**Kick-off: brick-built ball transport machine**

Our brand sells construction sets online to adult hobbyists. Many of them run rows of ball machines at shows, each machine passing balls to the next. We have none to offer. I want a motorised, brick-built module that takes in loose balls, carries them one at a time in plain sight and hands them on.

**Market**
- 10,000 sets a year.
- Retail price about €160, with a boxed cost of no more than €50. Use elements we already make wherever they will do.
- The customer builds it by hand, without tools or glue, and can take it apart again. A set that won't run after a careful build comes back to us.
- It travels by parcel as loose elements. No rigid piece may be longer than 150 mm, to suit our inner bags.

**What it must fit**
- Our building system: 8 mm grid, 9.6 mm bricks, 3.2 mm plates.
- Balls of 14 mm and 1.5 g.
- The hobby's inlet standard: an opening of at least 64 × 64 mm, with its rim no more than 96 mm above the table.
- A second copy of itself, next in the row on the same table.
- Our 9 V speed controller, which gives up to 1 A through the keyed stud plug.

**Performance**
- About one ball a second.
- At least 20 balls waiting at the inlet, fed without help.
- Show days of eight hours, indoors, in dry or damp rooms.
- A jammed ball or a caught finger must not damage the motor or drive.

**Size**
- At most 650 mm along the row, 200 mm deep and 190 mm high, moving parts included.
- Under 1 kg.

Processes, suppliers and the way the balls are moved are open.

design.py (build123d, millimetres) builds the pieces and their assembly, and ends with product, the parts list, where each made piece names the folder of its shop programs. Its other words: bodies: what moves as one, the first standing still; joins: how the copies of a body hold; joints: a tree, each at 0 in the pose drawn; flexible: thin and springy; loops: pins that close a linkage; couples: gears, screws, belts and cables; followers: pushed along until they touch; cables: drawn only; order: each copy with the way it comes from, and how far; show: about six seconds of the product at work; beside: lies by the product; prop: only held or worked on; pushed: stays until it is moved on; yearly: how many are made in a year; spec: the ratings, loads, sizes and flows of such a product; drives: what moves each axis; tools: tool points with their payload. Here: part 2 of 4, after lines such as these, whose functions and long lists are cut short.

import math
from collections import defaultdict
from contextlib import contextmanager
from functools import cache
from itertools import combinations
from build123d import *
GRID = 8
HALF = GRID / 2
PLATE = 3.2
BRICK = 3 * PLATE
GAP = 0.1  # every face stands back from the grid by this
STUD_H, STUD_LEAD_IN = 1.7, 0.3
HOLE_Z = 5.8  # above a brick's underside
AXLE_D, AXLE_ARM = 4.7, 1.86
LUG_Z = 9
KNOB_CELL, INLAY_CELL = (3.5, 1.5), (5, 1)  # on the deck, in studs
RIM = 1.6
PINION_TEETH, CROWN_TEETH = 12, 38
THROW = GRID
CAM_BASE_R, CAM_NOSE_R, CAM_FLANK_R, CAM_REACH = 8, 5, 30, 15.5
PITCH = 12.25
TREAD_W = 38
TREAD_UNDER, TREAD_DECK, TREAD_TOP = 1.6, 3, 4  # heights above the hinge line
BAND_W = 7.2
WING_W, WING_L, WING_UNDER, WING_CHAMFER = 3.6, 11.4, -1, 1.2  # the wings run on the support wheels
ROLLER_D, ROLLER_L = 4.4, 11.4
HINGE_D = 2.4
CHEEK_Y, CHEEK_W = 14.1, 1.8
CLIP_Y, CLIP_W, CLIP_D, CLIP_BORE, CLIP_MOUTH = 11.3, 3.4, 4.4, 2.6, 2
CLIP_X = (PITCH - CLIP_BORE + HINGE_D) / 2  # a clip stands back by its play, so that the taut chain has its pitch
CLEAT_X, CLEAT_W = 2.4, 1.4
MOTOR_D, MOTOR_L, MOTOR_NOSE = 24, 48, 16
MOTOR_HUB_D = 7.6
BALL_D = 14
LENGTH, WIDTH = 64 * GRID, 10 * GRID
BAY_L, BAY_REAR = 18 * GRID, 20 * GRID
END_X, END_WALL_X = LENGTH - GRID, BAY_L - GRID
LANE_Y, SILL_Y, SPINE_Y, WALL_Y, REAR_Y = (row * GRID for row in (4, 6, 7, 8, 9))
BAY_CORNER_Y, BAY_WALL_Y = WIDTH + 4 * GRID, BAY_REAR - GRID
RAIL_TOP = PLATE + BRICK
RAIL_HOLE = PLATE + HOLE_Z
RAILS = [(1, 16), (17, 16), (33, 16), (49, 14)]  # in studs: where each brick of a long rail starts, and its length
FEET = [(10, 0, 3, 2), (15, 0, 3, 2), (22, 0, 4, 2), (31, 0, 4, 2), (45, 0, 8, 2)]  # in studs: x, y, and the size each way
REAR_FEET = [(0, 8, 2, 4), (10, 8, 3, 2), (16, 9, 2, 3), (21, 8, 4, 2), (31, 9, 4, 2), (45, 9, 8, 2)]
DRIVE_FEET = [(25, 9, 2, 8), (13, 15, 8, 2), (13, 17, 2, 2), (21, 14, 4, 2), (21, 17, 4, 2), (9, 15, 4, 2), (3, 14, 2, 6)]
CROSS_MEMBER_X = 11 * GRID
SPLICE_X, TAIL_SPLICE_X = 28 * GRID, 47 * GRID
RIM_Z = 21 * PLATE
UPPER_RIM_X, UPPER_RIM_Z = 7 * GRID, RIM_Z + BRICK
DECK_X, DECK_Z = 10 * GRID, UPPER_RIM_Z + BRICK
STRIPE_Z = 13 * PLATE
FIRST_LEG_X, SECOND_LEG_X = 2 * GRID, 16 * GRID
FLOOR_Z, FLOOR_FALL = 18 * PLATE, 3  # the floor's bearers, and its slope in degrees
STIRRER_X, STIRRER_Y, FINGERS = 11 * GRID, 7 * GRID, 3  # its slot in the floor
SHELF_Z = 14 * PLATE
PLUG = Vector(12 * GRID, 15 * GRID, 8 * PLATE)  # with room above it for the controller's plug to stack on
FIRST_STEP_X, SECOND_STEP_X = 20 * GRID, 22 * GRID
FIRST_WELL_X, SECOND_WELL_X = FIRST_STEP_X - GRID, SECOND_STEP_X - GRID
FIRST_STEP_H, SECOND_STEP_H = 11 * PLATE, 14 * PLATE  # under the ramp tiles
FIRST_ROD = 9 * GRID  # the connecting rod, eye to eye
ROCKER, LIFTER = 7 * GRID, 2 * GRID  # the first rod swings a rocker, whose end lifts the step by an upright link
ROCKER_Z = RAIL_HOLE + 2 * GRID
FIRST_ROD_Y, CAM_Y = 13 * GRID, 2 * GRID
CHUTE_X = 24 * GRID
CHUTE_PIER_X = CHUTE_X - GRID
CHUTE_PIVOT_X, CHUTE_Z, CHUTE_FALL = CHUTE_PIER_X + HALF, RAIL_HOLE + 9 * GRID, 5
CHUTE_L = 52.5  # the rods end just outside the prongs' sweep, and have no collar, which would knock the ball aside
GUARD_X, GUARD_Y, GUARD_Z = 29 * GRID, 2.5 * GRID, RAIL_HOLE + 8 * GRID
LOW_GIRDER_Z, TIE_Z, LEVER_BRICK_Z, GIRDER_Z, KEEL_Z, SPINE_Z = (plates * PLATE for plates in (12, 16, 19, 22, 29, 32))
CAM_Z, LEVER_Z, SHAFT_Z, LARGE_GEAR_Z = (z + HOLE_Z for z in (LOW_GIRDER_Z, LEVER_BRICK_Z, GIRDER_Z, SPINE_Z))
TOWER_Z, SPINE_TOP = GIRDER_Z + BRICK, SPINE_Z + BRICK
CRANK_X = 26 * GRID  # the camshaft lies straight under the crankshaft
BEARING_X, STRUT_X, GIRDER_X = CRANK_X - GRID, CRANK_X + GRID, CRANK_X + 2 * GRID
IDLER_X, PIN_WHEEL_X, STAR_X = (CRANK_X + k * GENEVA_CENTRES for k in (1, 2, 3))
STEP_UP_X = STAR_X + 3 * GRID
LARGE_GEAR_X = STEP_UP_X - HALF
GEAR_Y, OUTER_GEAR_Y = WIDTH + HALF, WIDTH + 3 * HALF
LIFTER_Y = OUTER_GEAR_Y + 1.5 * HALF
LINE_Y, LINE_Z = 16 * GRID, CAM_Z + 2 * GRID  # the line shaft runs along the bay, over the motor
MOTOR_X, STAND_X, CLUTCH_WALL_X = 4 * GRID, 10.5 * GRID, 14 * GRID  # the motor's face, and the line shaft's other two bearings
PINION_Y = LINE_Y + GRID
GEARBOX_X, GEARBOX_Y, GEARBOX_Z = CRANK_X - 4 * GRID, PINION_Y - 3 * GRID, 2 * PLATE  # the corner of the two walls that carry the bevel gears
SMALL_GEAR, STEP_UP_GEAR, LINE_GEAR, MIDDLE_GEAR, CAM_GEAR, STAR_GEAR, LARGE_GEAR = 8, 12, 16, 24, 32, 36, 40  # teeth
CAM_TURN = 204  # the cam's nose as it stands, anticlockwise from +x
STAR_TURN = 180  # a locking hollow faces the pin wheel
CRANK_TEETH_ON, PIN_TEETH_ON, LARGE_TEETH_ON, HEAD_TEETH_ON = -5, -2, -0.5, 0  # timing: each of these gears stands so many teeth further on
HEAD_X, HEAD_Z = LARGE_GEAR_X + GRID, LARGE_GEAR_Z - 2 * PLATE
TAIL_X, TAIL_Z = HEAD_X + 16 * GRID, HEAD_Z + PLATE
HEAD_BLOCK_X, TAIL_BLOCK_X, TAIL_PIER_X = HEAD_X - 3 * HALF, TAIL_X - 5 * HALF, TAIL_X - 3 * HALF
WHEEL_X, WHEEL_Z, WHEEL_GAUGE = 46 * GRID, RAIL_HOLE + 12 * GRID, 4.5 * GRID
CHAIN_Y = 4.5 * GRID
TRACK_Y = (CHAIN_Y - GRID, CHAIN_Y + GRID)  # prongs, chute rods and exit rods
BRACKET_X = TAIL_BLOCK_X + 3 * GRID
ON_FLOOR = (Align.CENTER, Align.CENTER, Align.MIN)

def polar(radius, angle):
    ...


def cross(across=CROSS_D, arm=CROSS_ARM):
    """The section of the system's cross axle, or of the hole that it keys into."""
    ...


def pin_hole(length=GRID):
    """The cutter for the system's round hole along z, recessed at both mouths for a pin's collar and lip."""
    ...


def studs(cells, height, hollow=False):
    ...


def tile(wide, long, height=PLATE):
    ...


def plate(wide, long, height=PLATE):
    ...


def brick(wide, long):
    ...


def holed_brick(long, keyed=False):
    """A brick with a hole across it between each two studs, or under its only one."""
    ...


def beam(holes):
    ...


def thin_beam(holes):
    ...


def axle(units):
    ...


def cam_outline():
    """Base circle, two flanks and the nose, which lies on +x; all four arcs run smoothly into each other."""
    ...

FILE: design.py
def make_tread_link():
    """z points out of the chain. The roller and hinge pins lead at -x; the clips at +x snap over the next link's pins."""
    lead, trail = -PITCH / 2, CLIP_X
    across = (90, 0, 0)
    with BuildPart() as part:
        with Locations((0, 0, TREAD_UNDER)):
            Box(BAND_W, TREAD_W, TREAD_DECK - TREAD_UNDER, align=ON_FLOOR)
        with BuildSketch(*[Plane.XZ.offset(side * (TREAD_W - WING_W) / 2) for side in (1, -1)]) as wing:
            with Locations((0, WING_UNDER)):
                Rectangle(WING_L, TREAD_DECK - WING_UNDER, align=(Align.CENTER, Align.MIN))
            chamfer(wing.vertices().group_by(Axis.Y)[0], WING_CHAMFER)
        extrude(amount=WING_W / 2, both=True)
        with BuildSketch(Plane.XY.offset(TREAD_DECK)):
            with GridLocations(2 * CLEAT_X, TREAD_W - 6.8, 2, 2):
                Rectangle(CLEAT_W, 6.8)
            with GridLocations(2 * CLEAT_X, 0, 2, 1):
                Rectangle(CLEAT_W, BAND_W)
        extrude(amount=TREAD_TOP - TREAD_DECK)
        with Locations((0, 0, 2 * GAP)), GridLocations(0, 2 * GRID, 1, 2):
            Cylinder(BAND_W / 2, TREAD_TOP - 2 * GAP, align=ON_FLOOR)
        with Locations((lead, 0, 0)):
            Cylinder(ROLLER_D / 2, ROLLER_L, rotation=across)
            Cylinder(HINGE_D / 2, 2 * CHEEK_Y, rotation=across)
            with GridLocations(0, 2 * CHEEK_Y, 1, 2):
                Cylinder(ROLLER_D / 2, CHEEK_W, rotation=across)
        for y, width in (((ROLLER_L - RIM) / 2, RIM), (CHEEK_Y, CHEEK_W)):
            with Locations((lead, y, 0), (lead, -y, 0)):
                Box(HALF, width, ROLLER_D / 2, align=(Align.MIN, Align.CENTER, Align.MIN))
        with Locations((trail, 0, 0)), GridLocations(0, 2 * CLIP_Y, 1, 2):
            Cylinder(CLIP_D / 2, CLIP_W, rotation=across)
            Box(PLATE, CLIP_W, CLIP_D / 2, align=(Align.MAX, Align.CENTER, Align.MIN))
            Cylinder(CLIP_BORE / 2, CLIP_W, rotation=across, mode=Mode.SUBTRACT)
            Box(CLIP_MOUTH, CLIP_W, CLIP_D, align=(Align.CENTER, Align.CENTER, Align.MAX), mode=Mode.SUBTRACT)
        for outward, open_side in ((-1, Align.MAX), (1, Align.MIN)):  # half of a clip has the roof, the other half the barbs
            with Locations((trail, 0, 0)), GridLocations(0, 2 * CLIP_Y + outward * CLIP_W / 2, 1, 2):
                Box(CLIP_BORE, CLIP_W / 2, CLIP_D, align=(Align.CENTER, Align.CENTER, open_side), mode=Mode.SUBTRACT)
        with Locations((0, 0, TREAD_TOP + GAP - HALF / 2)), GridLocations(0, 2 * GRID, 1, 2):
            add(pin_hole(HALF), mode=Mode.SUBTRACT)
    return part.part


# ================================================================ the stock sizes of each family
def make_axle_2():
    return axle(2)


def make_axle_3():
    return axle(3)


def make_axle_3_5():
    return axle(3.5)


def make_axle_4():
    return axle(4)


def make_axle_5():
    return axle(5)


def make_axle_5_5():
    return axle(5.5)


def make_axle_6():
    return axle(6)


def make_axle_7():
    return axle(7)


def make_axle_8():
    return axle(8)


def make_axle_9():
    return axle(9)


def make_axle_10():
    return axle(10)


def make_axle_11():
    return axle(11)


def make_axle_12():
    return axle(12)


def make_beam_3():
    return beam(3)


def make_beam_5():
    return beam(5)


def make_beam_7():
    return beam(7)


def make_beam_9():
    return beam(9)


def make_beam_11():
    return beam(11)


def make_beam_13():
    return beam(13)


def make_beam_15():
    return beam(15)


def make_brick_1x1():
    return brick(1, 1)


def make_brick_1x2():
    return brick(1, 2)


def make_brick_1x4():
    return brick(1, 4)


def make_brick_2x2():
    return brick(2, 2)


def make_brick_2x4():
    return brick(2, 4)


def make_holed_brick_1x2():
    return holed_brick(2)


def make_holed_brick_1x4():
    return holed_brick(4)


def make_holed_brick_1x6():
    return holed_brick(6)


def make_holed_brick_1x8():
    return holed_brick(8)


def make_holed_brick_1x10():
    return holed_brick(10)


def make_holed_brick_1x12():
    return holed_brick(12)


def make_holed_brick_1x14():
    return holed_brick(14)


def make_holed_brick_1x16():
    return holed_brick(16)


def make_plate_1x1():
    return plate(1, 1)


def make_plate_1x2():
    return plate(1, 2)


def make_plate_1x3():
    return plate(1, 3)


def make_plate_1x4():
    return plate(1, 4)


def make_plate_1x6():
    return plate(1, 6)


def make_plate_1x8():
    return plate(1, 8)


def make_plate_2x2():
    return plate(2, 2)


def make_plate_2x3():
    return plate(2, 3)


def make_plate_2x4():
    return plate(2, 4)


def make_plate_2x6():
    return plate(2, 6)


def make_plate_2x8():
    return plate(2, 8)


def make_plate_2x10():
    return plate(2, 10)


def make_plate_3x6():
    return plate(3, 6)


def make_plate_8x10():
    return plate(8, 10)


def make_thin_beam_2():
    return thin_beam(2)


def make_thin_beam_3():
    return thin_beam(3)


def make_thin_beam_4():
    return thin_beam(4)


def make_thin_beam_5():
    return thin_beam(5)


def make_thin_beam_6():
    return thin_beam(6)


def make_tile_1x1():
    return tile(1, 1)


def make_tile_1x2():
    return tile(1, 2)


def make_tile_1x3():
    return tile(1, 3)


def make_tile_1x4():
    return tile(1, 4)


def make_tile_1x6():
    return tile(1, 6)


def make_tile_1x8():
    return tile(1, 8)


def make_tile_2x2():
    return tile(2, 2)


def make_tile_2x4():
    return tile(2, 4)


# ================================================================ bought: the system's medium gear motor (front face at z = 0), its plug, and a ball
def make_motor_case():
    with BuildPart() as part:
        with BuildSketch():
            Circle(MOTOR_D / 2 - GAP)
        extrude(amount=-MOTOR_L)
        fillet(part.edges().sort_by(Axis.Z)[0], 2)
        with Locations((0, -MOTOR_D / 4, -MOTOR_NOSE)):
            Box(2 * GRID, MOTOR_D / 2, MOTOR_L - MOTOR_NOSE, align=(Align.CENTER, Align.CENTER, Align.MAX))
        with Locations((0, 0, GAP - HALF)), PolarLocations(GRID, 4):
            add(pin_hole(), mode=Mode.SUBTRACT)
        with Locations((0, 0, -GRID - 2)):
            Cylinder(MOTOR_HUB_D / 2 + GAP, GRID + 2, align=ON_FLOOR, mode=Mode.SUBTRACT)
    return part.part


def make_motor_output():
    with BuildPart() as part:
        with Locations((0, 0, -GRID - 2 + GAP)):
            Cylinder(MOTOR_HUB_D / 2, GRID + 2 - GAP, align=ON_FLOOR)
        extrude(cross(), amount=-GRID, mode=Mode.SUBTRACT)
    return part.part


def make_ball():
    with BuildPart() as part:
        Sphere(BALL_D / 2)
    return part.part


def make_motor_plug():
    """The motor lead's keyed four-pole plug, which sits on four studs like a brick."""
    with BuildPart() as part:
        add(tile(2, 2, BRICK))
        add(studs([(0, 0), (0, 1)], BRICK))
        with Locations((1.5 * GRID, GRID, BRICK)):
            Box(HALF, 1.5 * GRID, STUD_H, align=ON_FLOOR)
    return part.part


# ================================================================ the kit: where every element goes, and in which order
UP, DOWN, FRONT, REAR, LEFT, RIGHT = (0, 0, 1), (0, 0, -1), (0, -1, 0), (0, 1, 0), (-1, 0, 0), (1, 0, 0)
places = defaultdict(list)  # piece: the place of each copy
bodies = defaultdict(list)
elements = {}  # copy: its element, place and body
order = []
building = [(order, "frame")]


def put(colour, element, place, way=UP, travel=GRID + 2, body=None):
    """Adds a copy, as the next step of the build; way is the side that it comes from."""
    piece = f"{colour} {element}".strip()
    places[piece].append(place)
    copy = f"{piece}-{len(places[piece])}"
    steps, usual_body = building[-1]
    elements[copy] = (element, place, body or usual_body)
    bodies[body or usual_body].append(copy)
    steps.append({"put": [copy], "from": list(way), "travel": travel})
    return copy


@contextmanager
def built_aside(name, way=UP, travel=GRID + 2, body="frame"):
    """What is put inside is built on the bench first, and goes in as one."""
    building.append(([], body))
    yield
    steps = building.pop()[0]
    building[-1][0].extend([{"group": name, "steps": steps}, {"put": [f"@{name}"], "from": list(way), "travel": travel}])


def on_y(x, y, z, turn=0, flip=False):
    """An element whose axis points to the front, turned anticlockwise as seen from there."""
    across, up = polar(1, turn)
    return Plane((x, y, z), x_dir=(across, 0, up), z_dir=REAR if flip else FRONT).location


def on_x(x, y, z, turn=0):
    return Plane((x, y, z), x_dir=FRONT, z_dir=RIGHT).location * Rot(0, 0, turn)


def in_socket(eye, angle, units):
    """An axle of that length, pushed home in a connector's socket."""
    return eye * Rot(0, 0, angle) * Pos(HALF + units * HALF, 0, 0) * Rot(0, 90, 0)


def axis_of(place):
    return tuple(round(v, 4) for v in Plane(place).z_dir)


def lay(colour, family, x, y, z, along_x, along_y, way=UP, on=Pos()):
    """A studded element by its lowest corner and its studs each way."""
    place = Pos(x, y, z) if along_x >= along_y else Pos(x + along_x * GRID, y, z) * Rot(0, 0, 90)
    return put(colour, f"{family} {min(along_x, along_y)}x{max(along_x, along_y)}", on * place, way)


def run(family, x, y, z, along_x, along_y, colour="Black", on=Pos()):
    """A row one stud wide, in the longest stock lengths."""
    left = max(along_x, along_y)
    while left:
        length = next(n for n in (8, 6, 4, 3, 2) if n <= left and left - n != 1)
        lay(colour, family, x, y, z, *((length, 1) if along_y == 1 else (1, length)), on=on)
        x, y = (x + length * GRID, y) if along_y == 1 else (x, y + length * GRID)
        left -= length


def capping(x, y, along_x, along_y):
    run("plate", x, y, RAIL_TOP, along_x, along_y)
    run("tile", x, y, RAIL_TOP + PLATE, along_x, along_y)


def pier(x, y, bottom, top, along_x=2, along_y=1, colour="Black", on=Pos()):
    """Bricks, then plates, up to top."""
    bricks, plates = divmod(round((top - bottom) / PLATE), 3)
    for k in range(bricks):
        lay(colour, "brick", x, y, bottom + k * BRICK, along_x, along_y, on=on)
    for k in range(plates):
        lay(colour, "plate", x, y, bottom + bricks * BRICK + k * PLATE, along_x, along_y, on=on)


def striped_pier(x, y, top, along_x=2, along_y=1):
    pier(x, y, RAIL_TOP, STRIPE_Z, along_x, along_y)
    lay("Red", "plate", x, y, STRIPE_Z, along_x, along_y)
    lay("Grey", "plate", x, y, STRIPE_Z + PLATE, along_x, along_y)
    pier(x, y, STRIPE_Z + 2 * PLATE, top, along_x, along_y)


def pins(y, spots, way, colour="Black"):
    """Pins across the face at y, one at each (x, z)."""
    for x, z in spots:
        put(colour, "pin", on_y(x, y, z), way)


def rail_holes(x, *holes):
    """Holes of a base rail, counted from the one at x."""
    return [(x + k * GRID, RAIL_HOLE) for k in holes]


def shaft(colour, units, x, y, z, turn=0, way=FRONT, body=None):
    """An axle from y rearward."""
    return put(colour, f"axle {units}", on_y(x, y + units * HALF, z, turn), way, units * GRID, body)


def meshing(turn, teeth, mate_teeth, toward):
    """The angle at which a gear meshes with one that stands at turn; toward is the direction from that one to it."""
    return toward + 180 + (180 - (turn - toward) * teeth) / mate_teeth


# ---------------------------------------------------------------- base
ball = put("", "Ball", Pos(FIRST_WELL_X, LANE_Y, BALL_D / 2))
for x, y, turn in ((0, 0, 0), (LENGTH, 0, 90), (LENGTH, WIDTH, 180), (0, BAY_REAR, 270), (BAY_L, BAY_REAR, 180)):
    put("Black", "corner plate", Pos(x, y, 0) * Rot(0, 0, turn))
for x, y, along_x, along_y in FEET + REAR_FEET + DRIVE_FEET:
    lay("Black", "plate", x * GRID, y * GRID, 0, along_x, along_y)
for y in (0, REAR_Y):
    for start, length in RAILS:
        lay("Grey", "holed brick", start * GRID, y, PLATE, length, 1)
for x, y in ((0, 0), (END_X, 0), (0, WIDTH), (END_WALL_X, WIDTH)):
    lay("Grey", "holed brick", x, y, PLATE, 1, 10)
lay("Grey", "holed brick", GRID, BAY_WALL_Y, PLATE, 16, 1)
for x in (CROSS_MEMBER_X, CHUTE_X, BEARING_X):
    lay("Black", "holed brick", x, GRID, PLATE, 1, 8)

# Black capping over the rails and cross members
lay("Black", "plate", CHUTE_X, 0, RAIL_TOP, 2, 8)
lay("Black", "tile", CHUTE_X, WALL_Y, RAIL_TOP, 2, 1)
lay("Black", "plate", CHUTE_PIER_X, LANE_Y, RAIL_TOP + PLATE, 4, 2)
lay("Black", "tile", CHUTE_X, 0, RAIL_TOP + PLATE, 2, 4)
lay("Black", "tile", CHUTE_X, SILL_Y, RAIL_TOP + PLATE, 2, 2)
for y in (0, REAR_Y):
    run("tile", FIRST_LEG_X, y, RAIL_TOP, 14, 1)
    run("tile", BAY_L, y, RAIL_TOP, 6, 1)
for x, y, along_x, along_y in ((0, 0, 1, 20), (CROSS_MEMBER_X, GRID, 1, 8), (3 * GRID, BAY_WALL_Y, 14, 1), (END_WALL_X, WIDTH + 2 * GRID, 1, 6)):
    run("tile", x, y, RAIL_TOP, along_x, along_y)
run("plate", CRANK_X, 0, RAIL_TOP, 38, 1)
run("plate", END_X, GRID, RAIL_TOP, 1, 8)
for x, length in ((CRANK_X, 2), (GUARD_X + GRID, 15), (WHEEL_X + GRID, 16)):
    run("tile", x, 0, RAIL_TOP + PLATE, length, 1)
for x in (GUARD_X, WHEEL_X):
    put("Black", "lug plate", Pos(x - GRID, 0, RAIL_TOP + PLATE))
capping(GIRDER_X, REAR_Y, 7, 1)
capping(HEAD_BLOCK_X, REAR_Y, 16, 1)
run("plate", BRACKET_X, REAR_Y, RAIL_TOP, 9, 1)
run("tile", BRACKET_X, REAR_Y, RAIL_TOP + PLATE, 8, 1)
run("tile", END_X, 0, RAIL_TOP + PLATE, 1, 10)

# Splice beams over the rails' joints, the two front posts and the cradle's brackets
for y, holes in ((HALF, (1, 2, 4, 6, 8)), (REAR_Y + HALF, (2, 4, 6, 8, 10))):
    for x, z in rail_holes(SPLICE_X, *holes):
        put("Blue", "long pin", on_y(x, y, z), FRONT, 2 * GRID + 2)
TAIL_SPLICE, BRACKET = rail_holes(TAIL_SPLICE_X, 0, 1, 3, 4), rail_holes(BRACKET_X, 0, 1)
pins(0, rail_holes(SPLICE_X, 10), FRONT)
pins(GRID, [*rail_holes(WHEEL_X, 0), *TAIL_SPLICE, *BRACKET, *[(x, RAIL_TOP + PLATE + LUG_Z) for x in (GUARD_X, WHEEL_X)]], REAR)
pins(REAR_Y, rail_holes(STRUT_X, 0) + rail_holes(SPLICE_X, 11) + BRACKET, FRONT)
pins(REAR_Y, rail_holes(SPLICE_X, 12), FRONT, "Red")
pins(WIDTH, rail_holes(SPLICE_X, 0) + TAIL_SPLICE, REAR)
put("Grey", "beam 11", on_y(SPLICE_X, -HALF, RAIL_HOLE), FRONT)
put("Black", "beam 7", on_y(SPLICE_X + 2 * GRID, GRID + HALF, RAIL_HOLE), REAR)
put("Black", "beam 5", on_y(TAIL_SPLICE_X, GRID + HALF, RAIL_HOLE), REAR)
put("Grey", "beam 11", on_y(SPLICE_X + 2 * GRID, REAR_Y - HALF, RAIL_HOLE), FRONT)
put("Grey", "beam 9", on_y(SPLICE_X, WIDTH + HALF, RAIL_HOLE), REAR)
put("Black", "beam 5", on_y(TAIL_SPLICE_X, WIDTH + HALF, RAIL_HOLE), REAR)
put("Grey", "beam 9", on_y(GUARD_X, GRID + HALF, RAIL_HOLE, 90), REAR)
put("Grey", "beam 13", on_y(WHEEL_X, GRID + HALF, RAIL_HOLE, 90), REAR)
put("Black", "angle beam", on_y(BRACKET_X, GRID + HALF, RAIL_HOLE), REAR)
put("Black", "angle beam", on_y(BRACKET_X, REAR_Y - HALF, RAIL_HOLE), FRONT)


# ---------------------------------------------------------------- the first step's linkage
def crank_pin(turn):
    across, up = polar(THROW, turn)
    return CRANK_X + across, SHAFT_Z + up


def heading(start, end):
    return math.degrees(math.atan2(end[1] - start[1], end[0] - start[0]))


def rocker_end(turn):
    """Where the first rod meets the rocker."""
    pivot, crank = (STRUT_X, ROCKER_Z), crank_pin(turn)
    reach = math.dist(pivot, crank)
    opening = math.degrees(math.acos((ROCKER**2 + reach**2 - FIRST_ROD**2) / (2 * ROCKER * reach)))
    across, up = polar(ROCKER, heading(pivot, crank) + opening)
    return STRUT_X + across, ROCKER_Z + up


CRANK_TURN = meshing(CAM_TURN, CAM_GEAR, CAM_GEAR, 90) + CRANK_TEETH_ON * 360 / CAM_GEAR
ROCKER_END = rocker_end(CRANK_TURN)
ROCKER_TURN = heading((STRUT_X, ROCKER_Z), ROCKER_END)
pier(CHUTE_X, REAR_Y, RAIL_TOP, ROCKER_Z - HOLE_Z, 4)
lay("Black", "holed brick", CHUTE_X, REAR_Y, ROCKER_Z - HOLE_Z, 4, 1)
with built_aside("rocker", REAR, 3 * GRID + 2, "rocker"):
    hub = on_y(STRUT_X, OUTER_GEAR_Y, ROCKER_Z, ROCKER_TURN)
    stem = in_socket(hub, 0, ROCKER // GRID - 1)
    shaft("Dark grey", 5, STRUT_X, SPINE_Y, ROCKER_Z, ROCKER_TURN)
    put("Grey", "bush", hub * Pos(0, 0, GRID), REAR, 18)
    put("Grey", "keyed connector", hub, REAR)
    put("Dark grey", f"axle {ROCKER // GRID - 1}", stem, axis_of(stem))
    put("Grey", "eye connector", hub * Pos(ROCKER, 0, 0) * Rot(0, 0, 180), axis_of(stem))

# ---------------------------------------------------------------- the drive's walls up to the camshaft
pier(BEARING_X, LANE_Y, RAIL_TOP + 2 * PLATE, LOW_GIRDER_Z)
pier(CHUTE_X, REAR_Y, ROCKER_Z - HOLE_Z + BRICK, LOW_GIRDER_Z, 4)

# The bevel gears' bearings stand in two walls, bonded at their corner on one base and pinned from top to bottom
lay("Black", "plate", FIRST_STEP_X, GEARBOX_Y, PLATE, 8, 2)
lay("Black", "plate", FIRST_WELL_X, PINION_Y - GRID, PLATE, 8, 2)
lay("Black", "plate", GEARBOX_X, PINION_Y + GRID, PLATE, 2, 1)
for z in (GEARBOX_Z, GEARBOX_Z + 2 * BRICK):
    lay("Black", "holed brick", GEARBOX_X, GEARBOX_Y, z, 6, 1)
    lay("Black", "holed brick", GEARBOX_X, GEARBOX_Y + GRID, z, 1, 4)
    if z == GEARBOX_Z:
        for x, y, along_x, along_y in ((0, 0, 1, 4), (0, 4, 1, 1), (1, 0, 4, 1), (5, 0, 1, 1)):
            lay("Black", "brick", GEARBOX_X + x * GRID, GEARBOX_Y + y * GRID, z + BRICK, along_x, along_y)
run("plate", GEARBOX_X, GEARBOX_Y, LOW_GIRDER_Z - PLATE, 1, 5)
run("plate", GEARBOX_X + GRID, GEARBOX_Y, LOW_GIRDER_Z - PLATE, 5, 1)

# ---------------------------------------------------------------- shafts and gears
IDLER_TURN = meshing(CRANK_TURN, MIDDLE_GEAR, MIDDLE_GEAR, 0)
PIN_TURN = CRANK_TURN + PIN_TEETH_ON * 360 / MIDDLE_GEAR - 360  # the pin has just left its slot: a fork has come to rest at the chute before its ball arrives
STEP_UP_TURN = meshing(STAR_TURN, STAR_GEAR, STEP_UP_GEAR, 0)
LARGE_TURN = meshing(STEP_UP_TURN, MIDDLE_GEAR, LARGE_GEAR, heading((STEP_UP_X, SHAFT_Z), (LARGE_GEAR_X, LARGE_GEAR_Z))) + LARGE_TEETH_ON * 360 / LARGE_GEAR
HEAD_TURN = meshing(LARGE_TURN, STEP_UP_GEAR, SMALL_GEAR, heading((LARGE_GEAR_X, LARGE_GEAR_Z), (HEAD_X, HEAD_Z))) + HEAD_TEETH_ON * 360 / SMALL_GEAR


def on_camshaft(colour, element, y, way, travel=GRID + 2, flip=False):
    return put(colour, element, on_y(CRANK_X, y, CAM_Z, CAM_TURN, flip), way, travel, "camshaft")


# Its parts and its three bearing bricks are threaded on one by one, and go onto the walls together
with built_aside("camshaft"):
    shaft("Black", 10, CRANK_X, SILL_Y + HALF, CAM_Z, CAM_TURN, body="camshaft")
    put("Black", "holed brick 1x4", Pos(CHUTE_X, REAR_Y, LOW_GIRDER_Z), FRONT, 4 * GRID)
    cam_gear = on_camshaft("Grey", "gear 32", GEAR_Y, REAR, 7 * GRID)
    put("Black", "holed brick 1x6", Pos(GEARBOX_X, GEARBOX_Y, LOW_GIRDER_Z), REAR, 3 * GRID)
    on_camshaft("Grey", "half bush", GEARBOX_Y + 2.5 * HALF, REAR, 14)
    crown = on_camshaft("Black", "bevel crown", PINION_Y, REAR, flip=True)
    on_camshaft("Black", "joiner", SILL_Y + HALF, FRONT)
    shaft("Red", 5, CRANK_X, CAM_Y - HALF, CAM_Z, CAM_TURN, body="camshaft")
    put("Grey", "holed brick 1x2", Pos(BEARING_X, LANE_Y, LOW_GIRDER_Z), FRONT, 4 * GRID)
    on_camshaft("Grey", "bush", LANE_Y - HALF, FRONT, 22)
    on_camshaft("Grey", "half bush", CAM_Y + 1.5 * HALF, FRONT, 14)
    cam = on_camshaft("Grey", "cam", CAM_Y, FRONT)

lay("Black", "holed brick", GEARBOX_X, PINION_Y - 2 * GRID, LOW_GIRDER_Z, 1, 4)
run("tile", GEARBOX_X, GEARBOX_Y, LOW_GIRDER_Z + BRICK, 1, 5)
run("tile", GEARBOX_X + GRID, GEARBOX_Y, LOW_GIRDER_Z + BRICK, 5, 1)
TIE_HOLES = (GEARBOX_Z + HOLE_Z, CAM_Z)
pins(GEARBOX_Y, [(STRUT_X, z) for z in TIE_HOLES], FRONT)
put("Black", "beam 5", on_y(STRUT_X, GEARBOX_Y - HALF, TIE_HOLES[0], 90), FRONT, GRID)
for y in (PINION_Y - GRID, PINION_Y + GRID):
    for z in TIE_HOLES:
        put("Black", "pin", on_x(GEARBOX_X, y, z), LEFT)
    put("Black", "beam 5", on_x(GEARBOX_X - HALF, y, TIE_HOLES[0], -90), LEFT)

# The chute's pier, and the upright that is pinned to it
CHUTE_HOLES = (CHUTE_Z - 5 * GRID, CHUTE_Z - 3 * GRID)
for bottom, hole in zip((RAIL_TOP + 2 * PLATE, CHUTE_HOLES[0] - HOLE_Z + BRICK), CHUTE_HOLES):
    pier(CHUTE_PIER_X, LANE_Y + GRID, bottom, hole - HOLE_Z)
    put("Black", "single holed brick", Pos(CHUTE_X, LANE_Y + 2 * GRID, hole - HOLE_Z) * Rot(0, 0, 180))
    lay("Black", "brick", CHUTE_X, LANE_Y + GRID, hole - HOLE_Z, 1, 1)
pier(CHUTE_PIER_X, LANE_Y + GRID, LEVER_BRICK_Z, UPPER_RIM_Z - PLATE, colour="Grey")
lay("Grey", "tile", CHUTE_PIER_X, LANE_Y + GRID, UPPER_RIM_Z - PLATE, 2, 1)
pins(LANE_Y + GRID, [(CHUTE_PIVOT_X, z) for z in CHUTE_HOLES], FRONT)
put("Grey", "beam 7", on_y(CHUTE_PIVOT_X, CHAIN_Y, CHUTE_Z, -90), FRONT, GRID)

# The head of the camshaft's front pier holds the lever's pivot and the chute's third rod; a pin ties its two rows
pier(BEARING_X, LANE_Y, LOW_GIRDER_Z + BRICK, LEVER_BRICK_Z - PLATE)

lay("Black", "plate", BEARING_X, LANE_Y, LEVER_BRICK_Z - PLATE, 3, 2)
with built_aside("pier head"):
    put("Grey", "single holed brick", Pos(BEARING_X, LANE_Y, LEVER_BRICK_Z))
    pins(LANE_Y + GRID, [(BEARING_X + HALF, LEVER_Z)], REAR, "Blue")
    put("Grey", "single holed brick", Pos(BEARING_X, LANE_Y + GRID, LEVER_BRICK_Z), REAR)
put("Grey", "cross-hole brick", Pos(CRANK_X, LANE_Y, LEVER_BRICK_Z))
lay("Grey", "brick", CRANK_X, LANE_Y + GRID, LEVER_BRICK_Z, 1, 1)
lay("Grey", "tile", BEARING_X, LANE_Y, GIRDER_Z, 3, 1)
put("Grey", "lug plate", Pos(BEARING_X, LANE_Y + GRID, GIRDER_Z))

# Piers and girders of the upper shafts
pier(CHUTE_X, REAR_Y, LOW_GIRDER_Z + BRICK, TIE_Z, 4)
lay("Black", "holed brick", CHUTE_X, REAR_Y, TIE_Z, 4, 1)
pier(CHUTE_X, REAR_Y, TIE_Z + BRICK, GIRDER_Z, 4)
pins(REAR_Y, [(STRUT_X, TIE_Z + HOLE_Z)], FRONT)
put("Grey", "beam 7", on_y(STRUT_X, REAR_Y - HALF, RAIL_HOLE, 90), FRONT, 2 * GRID)
put("Black", "bush", on_y(STRUT_X, SPINE_Y + HALF, ROCKER_Z, ROCKER_TURN), FRONT, body="rocker")
pier(STAR_X, REAR_Y, RAIL_TOP, GIRDER_Z - PLATE)
lay("Black", "plate", STAR_X, SPINE_Y, GIRDER_Z - PLATE, 2, 3)
lay("Grey", "holed brick", CHUTE_PIER_X, REAR_Y, GIRDER_Z, 16, 1)
lay("Grey", "holed brick", BEARING_X, SPINE_Y, GIRDER_Z, 16, 1)
lay("Grey", "holed brick", SECOND_WELL_X, WALL_Y, GIRDER_Z, 4, 1)

for body, x, turn, colour, units in (
    ("crankshaft", CRANK_X, CRANK_TURN, "Black", 5.5),
    ("idler", IDLER_X, IDLER_TURN, "Grey", 5),
    ("pin wheel", PIN_WHEEL_X, PIN_TURN, "Dark grey", 5),
    ("star wheel", STAR_X, STAR_TURN, "Dark grey", 5.5),
    ("step-up shaft", STEP_UP_X, STEP_UP_TURN, "Grey", 5),
):
    put("Grey", "bush", on_y(x, REAR_Y - HALF, SHAFT_Z, turn), body=body)
    shaft(colour, units, x, SPINE_Y, SHAFT_Z, turn, REAR, body)
crank_gear = put("Grey", "gear 32", on_y(CRANK_X, GEAR_Y, SHAFT_Z, CRANK_TURN), REAR, 22, "crankshaft")
star_gear = put("Grey", "gear 36", on_y(STAR_X, GEAR_Y, SHAFT_Z, STAR_TURN), REAR, 22, "star wheel")
step_up_pinion = put("Dark grey", "gear 12", on_y(STEP_UP_X, GEAR_Y, SHAFT_Z, STEP_UP_TURN), REAR, 18, "step-up shaft")
timing_gear, idler, step_up_gear = (
    put("Grey", "gear 24", on_y(x, OUTER_GEAR_Y, SHAFT_Z, turn), REAR, 18, body)
    for body, x, turn in (("crankshaft", CRANK_X, CRANK_TURN), ("idler", IDLER_X, IDLER_TURN), ("step-up shaft", STEP_UP_X, STEP_UP_TURN))
)


# ---------------------------------------------------------------- feeder: two steps that rise in turn
def first_height(turn):
    x, z = rocker_end(turn)
    return z + math.sqrt(LIFTER**2 - (x - FIRST_STEP_X) ** 2)


def lever_fall(lift):
    """How many degrees the lever hangs, when the cam stands out so far under it."""
    shaft_at, pivot = (CRANK_X, CAM_Z), (STRUT_X, LEVER_Z)
    return heading(shaft_at, pivot) - math.degrees(math.asin((lift + AXLE_D / 2) / math.dist(shaft_at, pivot)))


def second_height(fall):
    """The second step's axle lies on the lever, and sinks with it under its own weight."""
    return LEVER_Z - (STRUT_X - SECOND_STEP_X) * math.tan(math.radians(fall)) + AXLE_D / math.cos(math.radians(fall))


def slide_eye(colour, x, z, body, rear=False, element="eye connector"):
    """Runs on a guide rod, with its socket toward the middle of the frame."""
    place = Pos(x, WIDTH + HALF if rear else -HALF, z) * Rot(0, 0, -90 if rear else 90)
    return put(colour, element, place, REAR if rear else FRONT, body=body)


YOKE_Y, REAR_YOKE_Y = GRID + HALF / 2, LIFTER_Y + HALF  # the thin beams that hold each step's eyes apart
LEVER_LOW, LEVER_HIGH = lever_fall(CAM_BASE_R), lever_fall(CAM_REACH)
LEVER_FALL = LEVER_LOW
for _ in range(12):  # the lever settles on the cam
    LEVER_FALL += (lever_fall((Rot(0, 0, CAM_TURN - 90 - LEVER_FALL) * cam_outline()).bounding_box().max.X) - LEVER_FALL) / 2
FIRST_Z, SECOND_Z = first_height(CRANK_TURN), second_height(LEVER_FALL)
LIFTER_TURN = heading(ROCKER_END, (FIRST_STEP_X, FIRST_Z))

with built_aside("first step", body="first step"):
    foot = Pos(FIRST_WELL_X, LANE_Y, FIRST_Z - HOLE_Z)
    shaft("Black", 10, FIRST_STEP_X, 0, FIRST_Z)
    for y in (0, 2 * GRID, 3 * GRID):
        put("Black", "cross-hole brick", foot * Pos(0, y, 0), REAR, 7 * GRID)
    pier(0, 0, BRICK, FIRST_STEP_H, 2, 4, on=foot)
    # The stirrer's arm is two plates deep, and a beam on the step's axle clamps it from below
    lay("Black", "plate", -8 * GRID, 2 * GRID, -PLATE, 10, 2, DOWN, foot)
    lay("Black", "plate", -6 * GRID, 2 * GRID, -2 * PLATE, 8, 2, DOWN, foot)
    lay("Black", "holed brick", 0, 3 * GRID, -2 * PLATE - BRICK, 2, 1, DOWN, foot)
    pins(WALL_Y, [(FIRST_STEP_X, FIRST_Z - 2 * GRID)], REAR)
    put("Black", "beam 3", on_y(FIRST_STEP_X, WALL_Y + HALF, FIRST_Z, -90), REAR, 2 * GRID + 2)
    for x in range(STIRRER_X, STIRRER_X + FINGERS * GRID, GRID):  # its fingers rise through the floor, and lift out the ball that would close an arch
        finger = on_y(x + HALF, STIRRER_Y + HALF, FIRST_Z, 90)
        put("Black", "single holed brick", Pos(x, STIRRER_Y - GRID, FIRST_Z - HOLE_Z))
        pins(STIRRER_Y, [(x + HALF, FIRST_Z)], REAR)
        put("Grey", "eye connector", finger, REAR)
        put("Grey", "axle 4", in_socket(finger, 0, 4))
    put("Dark grey", "ramp tile", foot * Pos(0, 0, FIRST_STEP_H))
    lay("Black", "plate", 0, 2 * GRID, FIRST_STEP_H, 2, 2, on=foot)
    put("Dark grey", "ramp tile", foot * Pos(0, 4 * GRID, FIRST_STEP_H + PLATE) * Rot(0, 0, -90))
with built_aside("second step", body="second step"):
    foot = Pos(SECOND_WELL_X, LANE_Y, SECOND_Z - HOLE_Z)
    pier(0, 0, BRICK, SECOND_STEP_H, 2, 2, on=foot)
    for y in (0, GRID):
        put("Black", "cross-hole brick", foot * Pos(0, y, 0), DOWN)
    put("Dark grey", "ramp tile", foot * Pos(0, 0, SECOND_STEP_H))
lifted_axle = shaft("Black", 10, SECOND_STEP_X, 0, SECOND_Z, body="second step")

pivot = on_y(STRUT_X, CAM_Y, LEVER_Z)
shaft("Grey", 4, STRUT_X, GRID, LEVER_Z)
put("Grey", "half bush", pivot * Pos(0, 0, -3.5 * HALF), FRONT, 26)
put("Grey", "bush", pivot * Pos(0, 0, -GRID), FRONT, 22)
lever = put("Black", "eye axle", pivot * Rot(0, 0, 180 + LEVER_FALL), FRONT, 18, "lever")
put("Grey", "half bush", pivot * Pos(0, 0, 1.5 * HALF), FRONT)
put("Grey", "thin beam 5", on_y(SECOND_STEP_X, YOKE_Y, SECOND_Z, 90), FRONT, 14, "second step")
shaft("Black", 2, SECOND_STEP_X, 0, SECOND_Z + 4 * GRID, body="second step")
for z in (0, 4 * GRID):
    slide_eye("Grey", SECOND_STEP_X, SECOND_Z + z, "second step")
slide_eye("Grey", SECOND_STEP_X, SECOND_Z, "second step", rear=True)

put("Black", "thin beam 2", on_y(FIRST_STEP_X, YOKE_Y, FIRST_Z, 90), FRONT, 14, "first step")
shaft("Black", 2, FIRST_STEP_X, 0, FIRST_Z + GRID, body="first step")
put("Black", "thin beam 5", on_y(FIRST_STEP_X, YOKE_Y + HALF, FIRST_Z + GRID, 90), REAR, HALF + 1, "first step")
shaft("Black", 2, FIRST_STEP_X, 0, FIRST_Z + 5 * GRID, body="first step")
for colour, z in (("Grey", 0), ("Grey", GRID), ("Dark grey", 5 * GRID)):
    slide_eye(colour, FIRST_STEP_X, FIRST_Z + z, "first step")

# The link lifts the first step 14 mm behind its rear rod, on which two eyes stand 40 mm apart
slide_eye("Grey", FIRST_STEP_X, FIRST_Z, "first step", rear=True, element="straight connector")
shaft("Black", 2, FIRST_STEP_X, WIDTH + GRID, FIRST_Z, way=REAR, body="first step")
put("Black", "thin beam 4", on_y(ROCKER_END[0], LIFTER_Y, ROCKER_END[1], LIFTER_TURN), REAR, body="lifting link")
with built_aside("rear yoke", REAR, body="first step"):
    put("Dark grey", "eye connector", Pos(FIRST_STEP_X, WIDTH + HALF, FIRST_Z + 5 * GRID) * Rot(0, 0, 90))
    shaft("Black", 2, FIRST_STEP_X, WIDTH + GRID, FIRST_Z + 5 * GRID, way=REAR)
    put("Black", "thin beam 6", on_y(FIRST_STEP_X, REAR_YOKE_Y, FIRST_Z, 90), REAR)
with built_aside("rear crank", REAR, HALF + 1, "crankshaft"):
    crank = put("Grey", "crank", on_y(CRANK_X, FIRST_ROD_Y - 1.5 * HALF, SHAFT_Z, CRANK_TURN, flip=True))
    with built_aside("first rod", REAR, body="first rod"):
        wrist = on_y(ROCKER_END[0], FIRST_ROD_Y, ROCKER_END[1], heading(ROCKER_END, crank_pin(CRANK_TURN)))
        stem = in_socket(wrist, 0, FIRST_ROD // GRID - 1)
        put("Grey", "eye connector", wrist)
        put("Dark grey", f"axle {FIRST_ROD // GRID - 1}", stem, axis_of(stem))
        big_end = put("Grey", "eye connector", wrist * Pos(FIRST_ROD, 0, 0) * Rot(0, 0, 180), axis_of(stem))
shaft("Black", 3, ROCKER_END[0], WIDTH + GRID, ROCKER_END[1], LIFTER_TURN, REAR, "lifting link")
put("Grey", "half bush", on_y(ROCKER_END[0], FIRST_ROD_Y + 1.5 * HALF, ROCKER_END[1], LIFTER_TURN), REAR, HALF + 1, "lifting link")

for face, way in ((0, FRONT), (WIDTH, REAR)):
    y = face + way[1] * HALF
    pins(face, [(x, RAIL_HOLE) for x in (FIRST_STEP_X, SECOND_STEP_X)], way, "Blue")
    for x in (FIRST_STEP_X, SECOND_STEP_X):
        put("Grey", "eye connector", on_y(x, y, RAIL_HOLE, 90), way)
        put("Black", "axle 12", in_socket(on_y(x, y, RAIL_HOLE), 90, 12), UP, 12 * GRID)
    put("Grey", "rod cap", Pos(FIRST_STEP_X + GRID, y, RAIL_HOLE + 12 * GRID))

# ---------------------------------------------------------------- hopper
FLOOR_PIVOT = Pos(FIRST_LEG_X, 0, FLOOR_Z + HOLE_Z)
FLOOR = FLOOR_PIVOT * Rot(0, FLOOR_FALL, 0) * FLOOR_PIVOT.inverse()
for y, face, way in ((0, GRID, REAR), (REAR_Y, REAR_Y, FRONT)):
    striped_pier(GRID, y, FLOOR_Z, 1)
    striped_pier(SECOND_LEG_X, y, FLOOR_Z - PLATE)
    lay("Black", "holed brick", GRID, y, FLOOR_Z, 2, 1)
    pins(face, [(FIRST_LEG_X, FLOOR_Z + HOLE_Z)], way)
    lay("Black", "holed brick", GRID, y + way[1] * GRID, FLOOR_Z, 2, 1, way, FLOOR)
for x, z, filler in ((SECOND_LEG_X - GRID, FLOOR_Z - PLATE, END_WALL_X), (END_WALL_X, FLOOR_Z, SECOND_LEG_X)):
    lay("Black", "plate", x, 0, z, 2, 10)
    for y in (0, REAR_Y):
        lay("Black", "plate", filler, y, z, 1, 1)
lay("Black", "tile", SECOND_LEG_X, GRID, FLOOR_Z, 1, 8)  # the floor's low end lies on it
lay("Grey", "holed brick", END_WALL_X, 2 * GRID, FLOOR_Z - BRICK, 1, 4, DOWN)
for x, y, along_x, along_y in ((1, 1, 10, 8), (11, 1, 3, 6), (14, 1, 1, 8), (15, 1, 2, 8), (11, 8, 3, 1)):  # in studs
    lay("Dark grey", "plate", x * GRID, y * GRID, RIM_Z, along_x, along_y, axis_of(FLOOR), FLOOR)
for y in range(GRID, REAR_Y, GRID):
    for x, length in {SILL_Y: [(GRID, 16)], STIRRER_Y: [(GRID, 10), (STIRRER_X + FINGERS * GRID, 3)]}.get(y, [(GRID, 15)]):
        run("tile", x, y, RIM_Z + PLATE, length, 1, "Grey", FLOOR)
put("Dark grey", "ramp tile", Pos(END_WALL_X, SILL_Y, FLOOR_Z + PLATE))
for y in (0, REAR_Y):
    pier(SECOND_LEG_X, y, FLOOR_Z + PLATE, RIM_Z)
    lay("Grey", "holed brick", GRID, y, RIM_Z, 16, 1)
    lay("Grey", "brick", END_WALL_X, y, RIM_Z, 2, 1)
    lay("Grey", "holed brick", UPPER_RIM_X, y, UPPER_RIM_Z, 12, 1)
    put("Black", "rim slope", Pos(UPPER_RIM_X - 3 * GRID, y, UPPER_RIM_Z))
    lay("Black", "tile", 0, y, UPPER_RIM_Z, 4, 1)
with built_aside("inlet wall", DOWN, HALF + 1):  # its notch takes the exit rods of a copy upstream
    lay("Grey", "plate", 0, 2 * GRID, RIM_Z - PLATE, 1, 8)
    lay("Grey", "holed brick", 0, SILL_Y, RIM_Z, 1, 4)
    for z in (RIM_Z, RIM_Z + PLATE):
        lay("Grey", "plate", 0, 0, z, 1, 6)
    lay("Grey", "plate", 0, 0, RIM_Z + 2 * PLATE, 1, 3)
lay("Black", "tile", 0, GRID, UPPER_RIM_Z, 1, 2)
lay("Black", "tile", 0, SILL_Y, UPPER_RIM_Z, 1, 3)
for family, z in (("plate", RIM_Z + 2 * PLATE), ("tile", UPPER_RIM_Z)):  # the notch's plug, which pulls off when a copy feeds this one
    lay("Black", family, 0, LANE_Y - GRID, z, 1, 3)

# The end wall, the feeder's front wall and the deck
lay("Grey", "plate", END_WALL_X, 2 * GRID, RIM_Z - 2 * PLATE, 1, 4)
lay("Black", "plate", END_WALL_X, LANE_Y - GRID, RIM_Z - PLATE, 6, 1)
lay("Black", "plate", END_WALL_X, LANE_Y, RIM_Z - PLATE, 2, 2)
for z in (RIM_Z, UPPER_RIM_Z):
    lay("Grey", "holed brick", END_WALL_X, 2 * GRID, z, 1, 4)
pier(BAY_L, LANE_Y, RIM_Z, DECK_Z, 1, 2, "Grey")  # closes the gap between the end wall and the first step
lay("Grey", "tile", BAY_L, LANE_Y, DECK_Z, 1, 2)
lay("Grey", "brick", FIRST_WELL_X, LANE_Y - GRID, RIM_Z, 4, 1)
lay("Grey", "brick", FIRST_WELL_X, LANE_Y - GRID, UPPER_RIM_Z, 2, 1)
lay("Dark grey", "tile", FIRST_WELL_X, LANE_Y - GRID, DECK_Z, 2, 1)
lay("Grey", "tile", SECOND_WELL_X, LANE_Y - GRID, UPPER_RIM_Z, 2, 1)
DECK = Pos(DECK_X, 0, DECK_Z)
with built_aside("deck"):
    put("Black", "guide brick", DECK * Pos(0, 0, -BRICK))
    put("Black", "deck tile", DECK)
    put("Red", "knob", DECK * Pos(KNOB_CELL[0] * GRID, KNOB_CELL[1] * GRID, PLATE))
    lay("Red", "tile", *(cell * GRID for cell in INLAY_CELL), 0, 1, 1, on=DECK)
with built_aside("lane wall"):
    lay("Black", "brick", SECOND_LEG_X, 2 * GRID, UPPER_RIM_Z, 1, 4)
    lay("Black", "tile", SECOND_LEG_X, 0, DECK_Z, 1, 6)
lay("Black", "tile", END_WALL_X, 0, DECK_Z, 1, 6)
lay("Black", "tile", BAY_L, 0, DECK_Z, 1, 2)
lay("Black", "tile", UPPER_RIM_X, 0, DECK_Z, 3, 1)
lay("Black", "tile", UPPER_RIM_X, REAR_Y, DECK_Z, 6, 1)
with built_aside("rear guide"):  # nothing overhangs the wedge, so a ball on the stirrer rises freely
    put("Black", "wedge brick", Pos(DECK_X + GRID, WALL_Y, UPPER_RIM_Z))
    lay("Black", "tile", DECK_X + 3 * GRID, WALL_Y, DECK_Z, 4, 2)

# The feeder's rear wall, which steps back behind the first step, and the tower over the crankshaft's bearings
pier(END_WALL_X, WALL_Y, FLOOR_Z + PLATE, UPPER_RIM_Z - PLATE, 4, colour="Grey")
lay("Grey", "plate", END_WALL_X, WALL_Y, UPPER_RIM_Z - PLATE, 2, 1)
lay("Grey", "plate", FIRST_WELL_X, WALL_Y, UPPER_RIM_Z - PLATE, 2, 2)
lay("Grey", "brick", END_WALL_X, WALL_Y, UPPER_RIM_Z, 1, 1)
lay("Grey", "tile", BAY_L, WALL_Y, UPPER_RIM_Z, 3, 1)
pier(FIRST_WELL_X, REAR_Y, UPPER_RIM_Z, DECK_Z - PLATE, colour="Grey")
with built_aside("step guide"):
    pier(SECOND_WELL_X, SILL_Y, RIM_Z - PLATE, TOWER_Z, 2, 2, "Grey")
    lay("Black", "plate", SECOND_WELL_X, SILL_Y, TOWER_Z, 2, 4)
lay("Black", "plate", CHUTE_PIER_X, WALL_Y, TOWER_Z, 4, 2)
lay("Grey", "plate", FIRST_WELL_X, REAR_Y, TOWER_Z + PLATE, 8, 1)
lay("Grey", "plate", SECOND_WELL_X, WALL_Y, TOWER_Z + PLATE, 6, 1)
lay("Grey", "tile", SECOND_WELL_X, SPINE_Y, TOWER_Z + PLATE, 2, 1)
lay("Grey", "brick", SECOND_WELL_X, SILL_Y, TOWER_Z + PLATE, 2, 1)
lay("Grey", "tile", SECOND_WELL_X, SILL_Y, TOWER_Z + PLATE + BRICK, 3, 1)  # keeps the ball from going over the chute's rear rod
for x, y, along_x, along_y in ((END_WALL_X, WALL_Y, 1, 1), (END_WALL_X, REAR_Y, 4, 1), (SECOND_WELL_X, WALL_Y, 4, 2)):
    lay("Black", "tile", x, y, DECK_Z, along_x, along_y)
put("Black", "cap slope", Pos(STRUT_X, SPINE_Y, TOWER_Z) * Rot(0, 0, 90))

# ---------------------------------------------------------------- loading chute and its guard
runner = on_y(CRANK_X, CHAIN_Y, GIRDER_Z + LUG_Z)  # a third rod, level and low between the other two, carries the ball on between a fork's prongs
pins(LANE_Y + GRID, [(CRANK_X, GIRDER_Z + LUG_Z)], FRONT, "Grey")
put("Grey", "eye connector", runner, FRONT)
put("Grey", "axle 6", in_socket(runner, 0, 6), axis_of(in_socket(runner, 0, 1)))
DOWN_CHUTE = axis_of(in_socket(on_y(0, 0, 0, -CHUTE_FALL), 0, 1))
UP_CHUTE = tuple(-v for v in DOWN_CHUTE)
for y, units in zip(TRACK_Y[::-1], (7, 8)):
    block = on_y(CHUTE_PIVOT_X, y, CHUTE_Z, -CHUTE_FALL)
    along = block * Pos(0, GRID, 0) * Rot(0, 90, 0)
    with built_aside(f"chute rod {units}", FRONT if y < CHAIN_Y else UP):
        put("Grey", f"axle {units}", along * Pos(0, 0, CHUTE_L - units * HALF))
        put("Grey", "cross block", block, UP_CHUTE, 2 * GRID)
        if y < CHAIN_Y:
            put("Grey", "bush", along * Pos(0, 0, -GRID), UP_CHUTE)
    if y > CHAIN_Y:
        put("Grey", "long pin", on_y(CHUTE_PIVOT_X, CHAIN_Y, CHUTE_Z), FRONT, 2 * GRID + 2)
pins(GUARD_Y - HALF, [(GUARD_X, GUARD_Z), (GUARD_X, GUARD_Z - GRID)], REAR)
put("Grey", "beam 3", on_y(GUARD_X, GUARD_Y, GUARD_Z - GRID, -90), REAR, GRID)
put("Grey", "rod cap", Pos(GUARD_X, GUARD_Y, GUARD_Z), REAR, GRID)
put("Red", "axle 3", Pos(GUARD_X - GRID, GUARD_Y, GUARD_Z + HALF))
put("Grey", "half bush", Pos(GUARD_X - GRID, GUARD_Y, GUARD_Z + 1.5 * GRID + 1))

# ---------------------------------------------------------------- rear bay
pier(GRID, BAY_WALL_Y, RAIL_TOP, SHELF_Z)
lay("Black", "plate", GRID, BAY_REAR - 2 * GRID, SHELF_Z, 4, 2)
lay("Black", "tile", GRID, BAY_WALL_Y - GRID, SHELF_Z + PLATE, 2, 1)
lay("Black", "tile", MOTOR_X, BAY_WALL_Y - GRID, SHELF_Z + PLATE, 1, 2)
pier(GRID, BAY_WALL_Y, SHELF_Z + PLATE, RIM_Z)


# The motor's wall, tied to the shelf, and the clutch's wall; the line shaft has a bearing on each
MOTOR_WALL_X = MOTOR_X - GRID
for x, y, colour, long in ((MOTOR_WALL_X, LINE_Y - 2 * GRID, "Black", 6), (CLUTCH_WALL_X, LINE_Y - GRID, "Grey", 4)):
    pier(x, y, PLATE, LOW_GIRDER_Z, 1, 4)
    lay("Black", "holed brick", x, y, LOW_GIRDER_Z, 1, 4)
    pier(x, y, LOW_GIRDER_Z + BRICK, LINE_Z - HOLE_Z, 1, long)
    lay(colour, "holed brick", x, LINE_Y - GRID, LINE_Z - HOLE_Z, 1, 2)

for y in (WIDTH, BAY_REAR - 2 * GRID):
    striped_pier(END_WALL_X, y, RIM_Z, 1, 2)
lay("Grey", "holed brick", GRID, BAY_WALL_Y, RIM_Z, 16, 1)
lay("Grey", "holed brick", END_WALL_X, BAY_CORNER_Y, RIM_Z, 1, 6)
lay("Black", "brick", END_WALL_X, WIDTH, RIM_Z, 1, 4)
run("tile", 0, BAY_WALL_Y, UPPER_RIM_Z, 18, 1)
lay("Grey", "holed brick", 0, WIDTH, RIM_Z, 1, 10, DOWN)
run("tile", 0, WIDTH, UPPER_RIM_Z, 1, 9)
run("tile", END_WALL_X, WIDTH, UPPER_RIM_Z, 1, 9)

# Legs pinned to rail and rim keep the piers from being pulled apart
LEG_HOLES = (RAIL_HOLE, RIM_Z + HOLE_Z)
for face, way in ((0, FRONT), (BAY_REAR, REAR)):
    for x in (FIRST_LEG_X, SECOND_LEG_X):
        pins(face, [(x, z) for z in LEG_HOLES], way)
        put("Grey", "beam 9", on_y(x, face + way[1] * HALF, RAIL_HOLE, 90), way)
for face, y, way in ((0, WALL_Y, LEFT), (0, BAY_WALL_Y - GRID, LEFT), (BAY_L, BAY_WALL_Y, RIGHT), (END_WALL_X, BAY_CORNER_Y + GRID, LEFT)):
    for z in LEG_HOLES:
        put("Black", "pin", on_x(face, y, z), way, GRID)
    put("Grey", "beam 9", on_x(face + way[0] * HALF, y, RAIL_HOLE, -90), way, GRID)

# ---------------------------------------------------------------- the drive in the bay: motor, line shaft, slip clutch and bevel pinion
PINION_TURN = (CAM_TURN - 180) * CROWN_TEETH / PINION_TEETH - 180 / PINION_TEETH
LINE_TURN = meshing(PINION_TURN, MIDDLE_GEAR, STEP_UP_GEAR, heading((LINE_Y, LINE_Z), (PINION_Y, CAM_Z)))
MOTOR_TURN = meshing(LINE_TURN, LINE_GEAR, LINE_GEAR, 90)
CLUTCH_X, LINE_GEAR_X, COUPLING_X = CLUTCH_WALL_X + 1.5 * GRID, MOTOR_WALL_X - HALF, STAND_X + 1.5 * GRID
ABOUT_FACE = Rot(0, 180, 0)


def on_pinion_shaft(colour, element, x, way=UP, travel=GRID + 2, facing=Pos()):
    return put(colour, element, on_x(x, PINION_Y, CAM_Z, PINION_TURN) * facing, way, travel, "pinion shaft")


def on_line_shaft(colour, element, x, way=UP, travel=GRID + 2):
    return put(colour, element, on_x(x, LINE_Y, LINE_Z, LINE_TURN), way, travel, "line shaft")


pinion = on_pinion_shaft("Tan", "bevel pinion", CRANK_X, REAR)
on_pinion_shaft("Grey", "bush", GEARBOX_X - HALF)
with built_aside("clutch", travel=4 * GRID):
    clutch = on_pinion_shaft("Grey", "clutch gear", CLUTCH_X, facing=ABOUT_FACE)
    on_pinion_shaft("Dark grey", "clutch spider", CLUTCH_X, LEFT, facing=ABOUT_FACE)
on_pinion_shaft("Grey", "half bush", CLUTCH_X + 1.5 * HALF)
on_pinion_shaft("Grey", "axle 10", CLUTCH_WALL_X + 5 * GRID, LEFT, 10 * GRID)

for side in (1, -1):
    put("Black", "pin", on_x(MOTOR_X, LINE_Y + side * GRID, CAM_Z), RIGHT)
motor = put("", "Motor case", on_x(MOTOR_X + GAP, LINE_Y, CAM_Z, 180) * ABOUT_FACE, RIGHT)
motor_output = put("", "Motor output", on_x(MOTOR_X + GAP, LINE_Y, CAM_Z, MOTOR_TURN) * ABOUT_FACE, RIGHT, body="motor shaft")
order[-1]["put"] += order.pop(-2)["put"]
put("Black", "axle 3", on_x(MOTOR_X - HALF, LINE_Y, CAM_Z, MOTOR_TURN), LEFT, 2 * GRID + 2, "motor shaft")
motor_gear = put("Tan", "gear 16", on_x(LINE_GEAR_X, LINE_Y, CAM_Z, MOTOR_TURN), LEFT, body="motor shaft")

# The line shaft's middle bearing stands on two upright axles, and the motor's lead passes between them to its plug
STAND_Z = 2 * PLATE + HOLE_Z
lay("Black", "plate", STAND_X - HALF, PLUG.Y, PLATE, 4, 2)
STAND_FEET = [on_x(STAND_X, LINE_Y + side * GRID, STAND_Z, -90) for side in (-1, 1)]
with built_aside("stand"):
    lay("Black", "holed brick", STAND_X + HALF, LINE_Y - 2 * GRID, 2 * PLATE, 1, 4)
    for foot in STAND_FEET:
        put("Black", "pin", foot * Pos(0, 0, HALF), LEFT)
        put("Black", "eye connector", foot, LEFT)
pier(PLUG.X, PLUG.Y, 2 * PLATE, PLUG.Z, 2, 2)
put("", "Motor plug", Pos(PLUG + Vector(2 * GRID, 2 * GRID)) * Rot(0, 0, 180))
for foot, units in zip(STAND_FEET, (6, 7)):
    put("Black", f"axle {units}", in_socket(foot, 0, units))
put("Black", "rod cap", Pos(STAND_X, LINE_Y, LINE_Z) * Rot(0, 0, 90), travel=18)
put("Black", "half bush", Pos(STAND_X, LINE_Y + GRID, LINE_Z + 1.5 * HALF))

line_pinion = on_line_shaft("Dark grey", "gear 12", CLUTCH_X)
on_line_shaft("Tan", "bush", CLUTCH_WALL_X - HALF)
on_line_shaft("Tan", "coupling", COUPLING_X)
on_line_shaft("Black", "axle 4", COUPLING_X + 2 * GRID, RIGHT, 4 * GRID)
line_gear = on_line_shaft("Tan", "gear 16", LINE_GEAR_X)
on_line_shaft("Black", "axle 11", COUPLING_X - 5.5 * GRID, LEFT, 11 * GRID)
on_line_shaft("Grey", "bush", LINE_GEAR_X - GRID, LEFT)

# ---------------------------------------------------------------- conveyor spine, on a pier at each end
lay("Grey", "plate", HEAD_BLOCK_X, SPINE_Y, TOWER_Z, 2, 3)
for k in (2, 3):
    lay("Grey", "tile", GIRDER_X + k * GRID, SPINE_Y, TOWER_Z, 1, 3)
for x, y, length in ((STRUT_X, REAR_Y, 3), (PIN_WHEEL_X, REAR_Y, 5), (STRUT_X, SPINE_Y, 3), (PIN_WHEEL_X, SPINE_Y, 5)):
    run("tile", x, y, TOWER_Z, length, 1, "Grey")
lay("Black", "brick", HEAD_BLOCK_X, SPINE_Y, TOWER_Z + PLATE, 2, 2)
pier(TAIL_PIER_X, REAR_Y, RAIL_TOP, KEEL_Z - PLATE)
lay("Black", "plate", TAIL_PIER_X, SPINE_Y, KEEL_Z - PLATE, 2, 3)
pier(TAIL_PIER_X, REAR_Y, KEEL_Z, WHEEL_Z - HOLE_Z)
lay("Black", "holed brick", TAIL_PIER_X, REAR_Y, WHEEL_Z - HOLE_Z, 2, 1)
lay("Black", "tile", TAIL_PIER_X, REAR_Y, WHEEL_Z - HOLE_Z + BRICK, 2, 1)


def courses(x, *pieces, way=UP):
    """Black pieces of the spine, each as: family, plates above the keel, studs from x and from the front, and studs each way."""
    for family, course, along, row, along_x, along_y in pieces:
        lay("Black", family, x + along * GRID, row * GRID, KEEL_Z + course * PLATE, along_x, along_y, way)


def bearing(x, y, z):
    put("Black", "single holed brick", Pos(x - HALF, y, z - HOLE_Z))


# Keel, rear bearings and girder, then the arms and two courses of plates in bond
courses(HEAD_BLOCK_X, ("plate", 0, 0, 7, 8, 2), ("plate", 0, 8, 7, 10, 2), ("holed brick", 1, 2, 8, 14, 1), ("plate", 1, 17, 7, 1, 2))
courses(HEAD_BLOCK_X, ("brick", -3, 0, 9, 2, 1), ("plate", 0, 0, 9, 2, 1), ("plate", 1, 0, 7, 1, 3), ("plate", 2, 0, 7, 1, 3))
for y in (SPINE_Y, WALL_Y):
    bearing(HEAD_X, y, HEAD_Z)
    bearing(TAIL_X, y, TAIL_Z)
bearing(HEAD_X, REAR_Y, HEAD_Z)
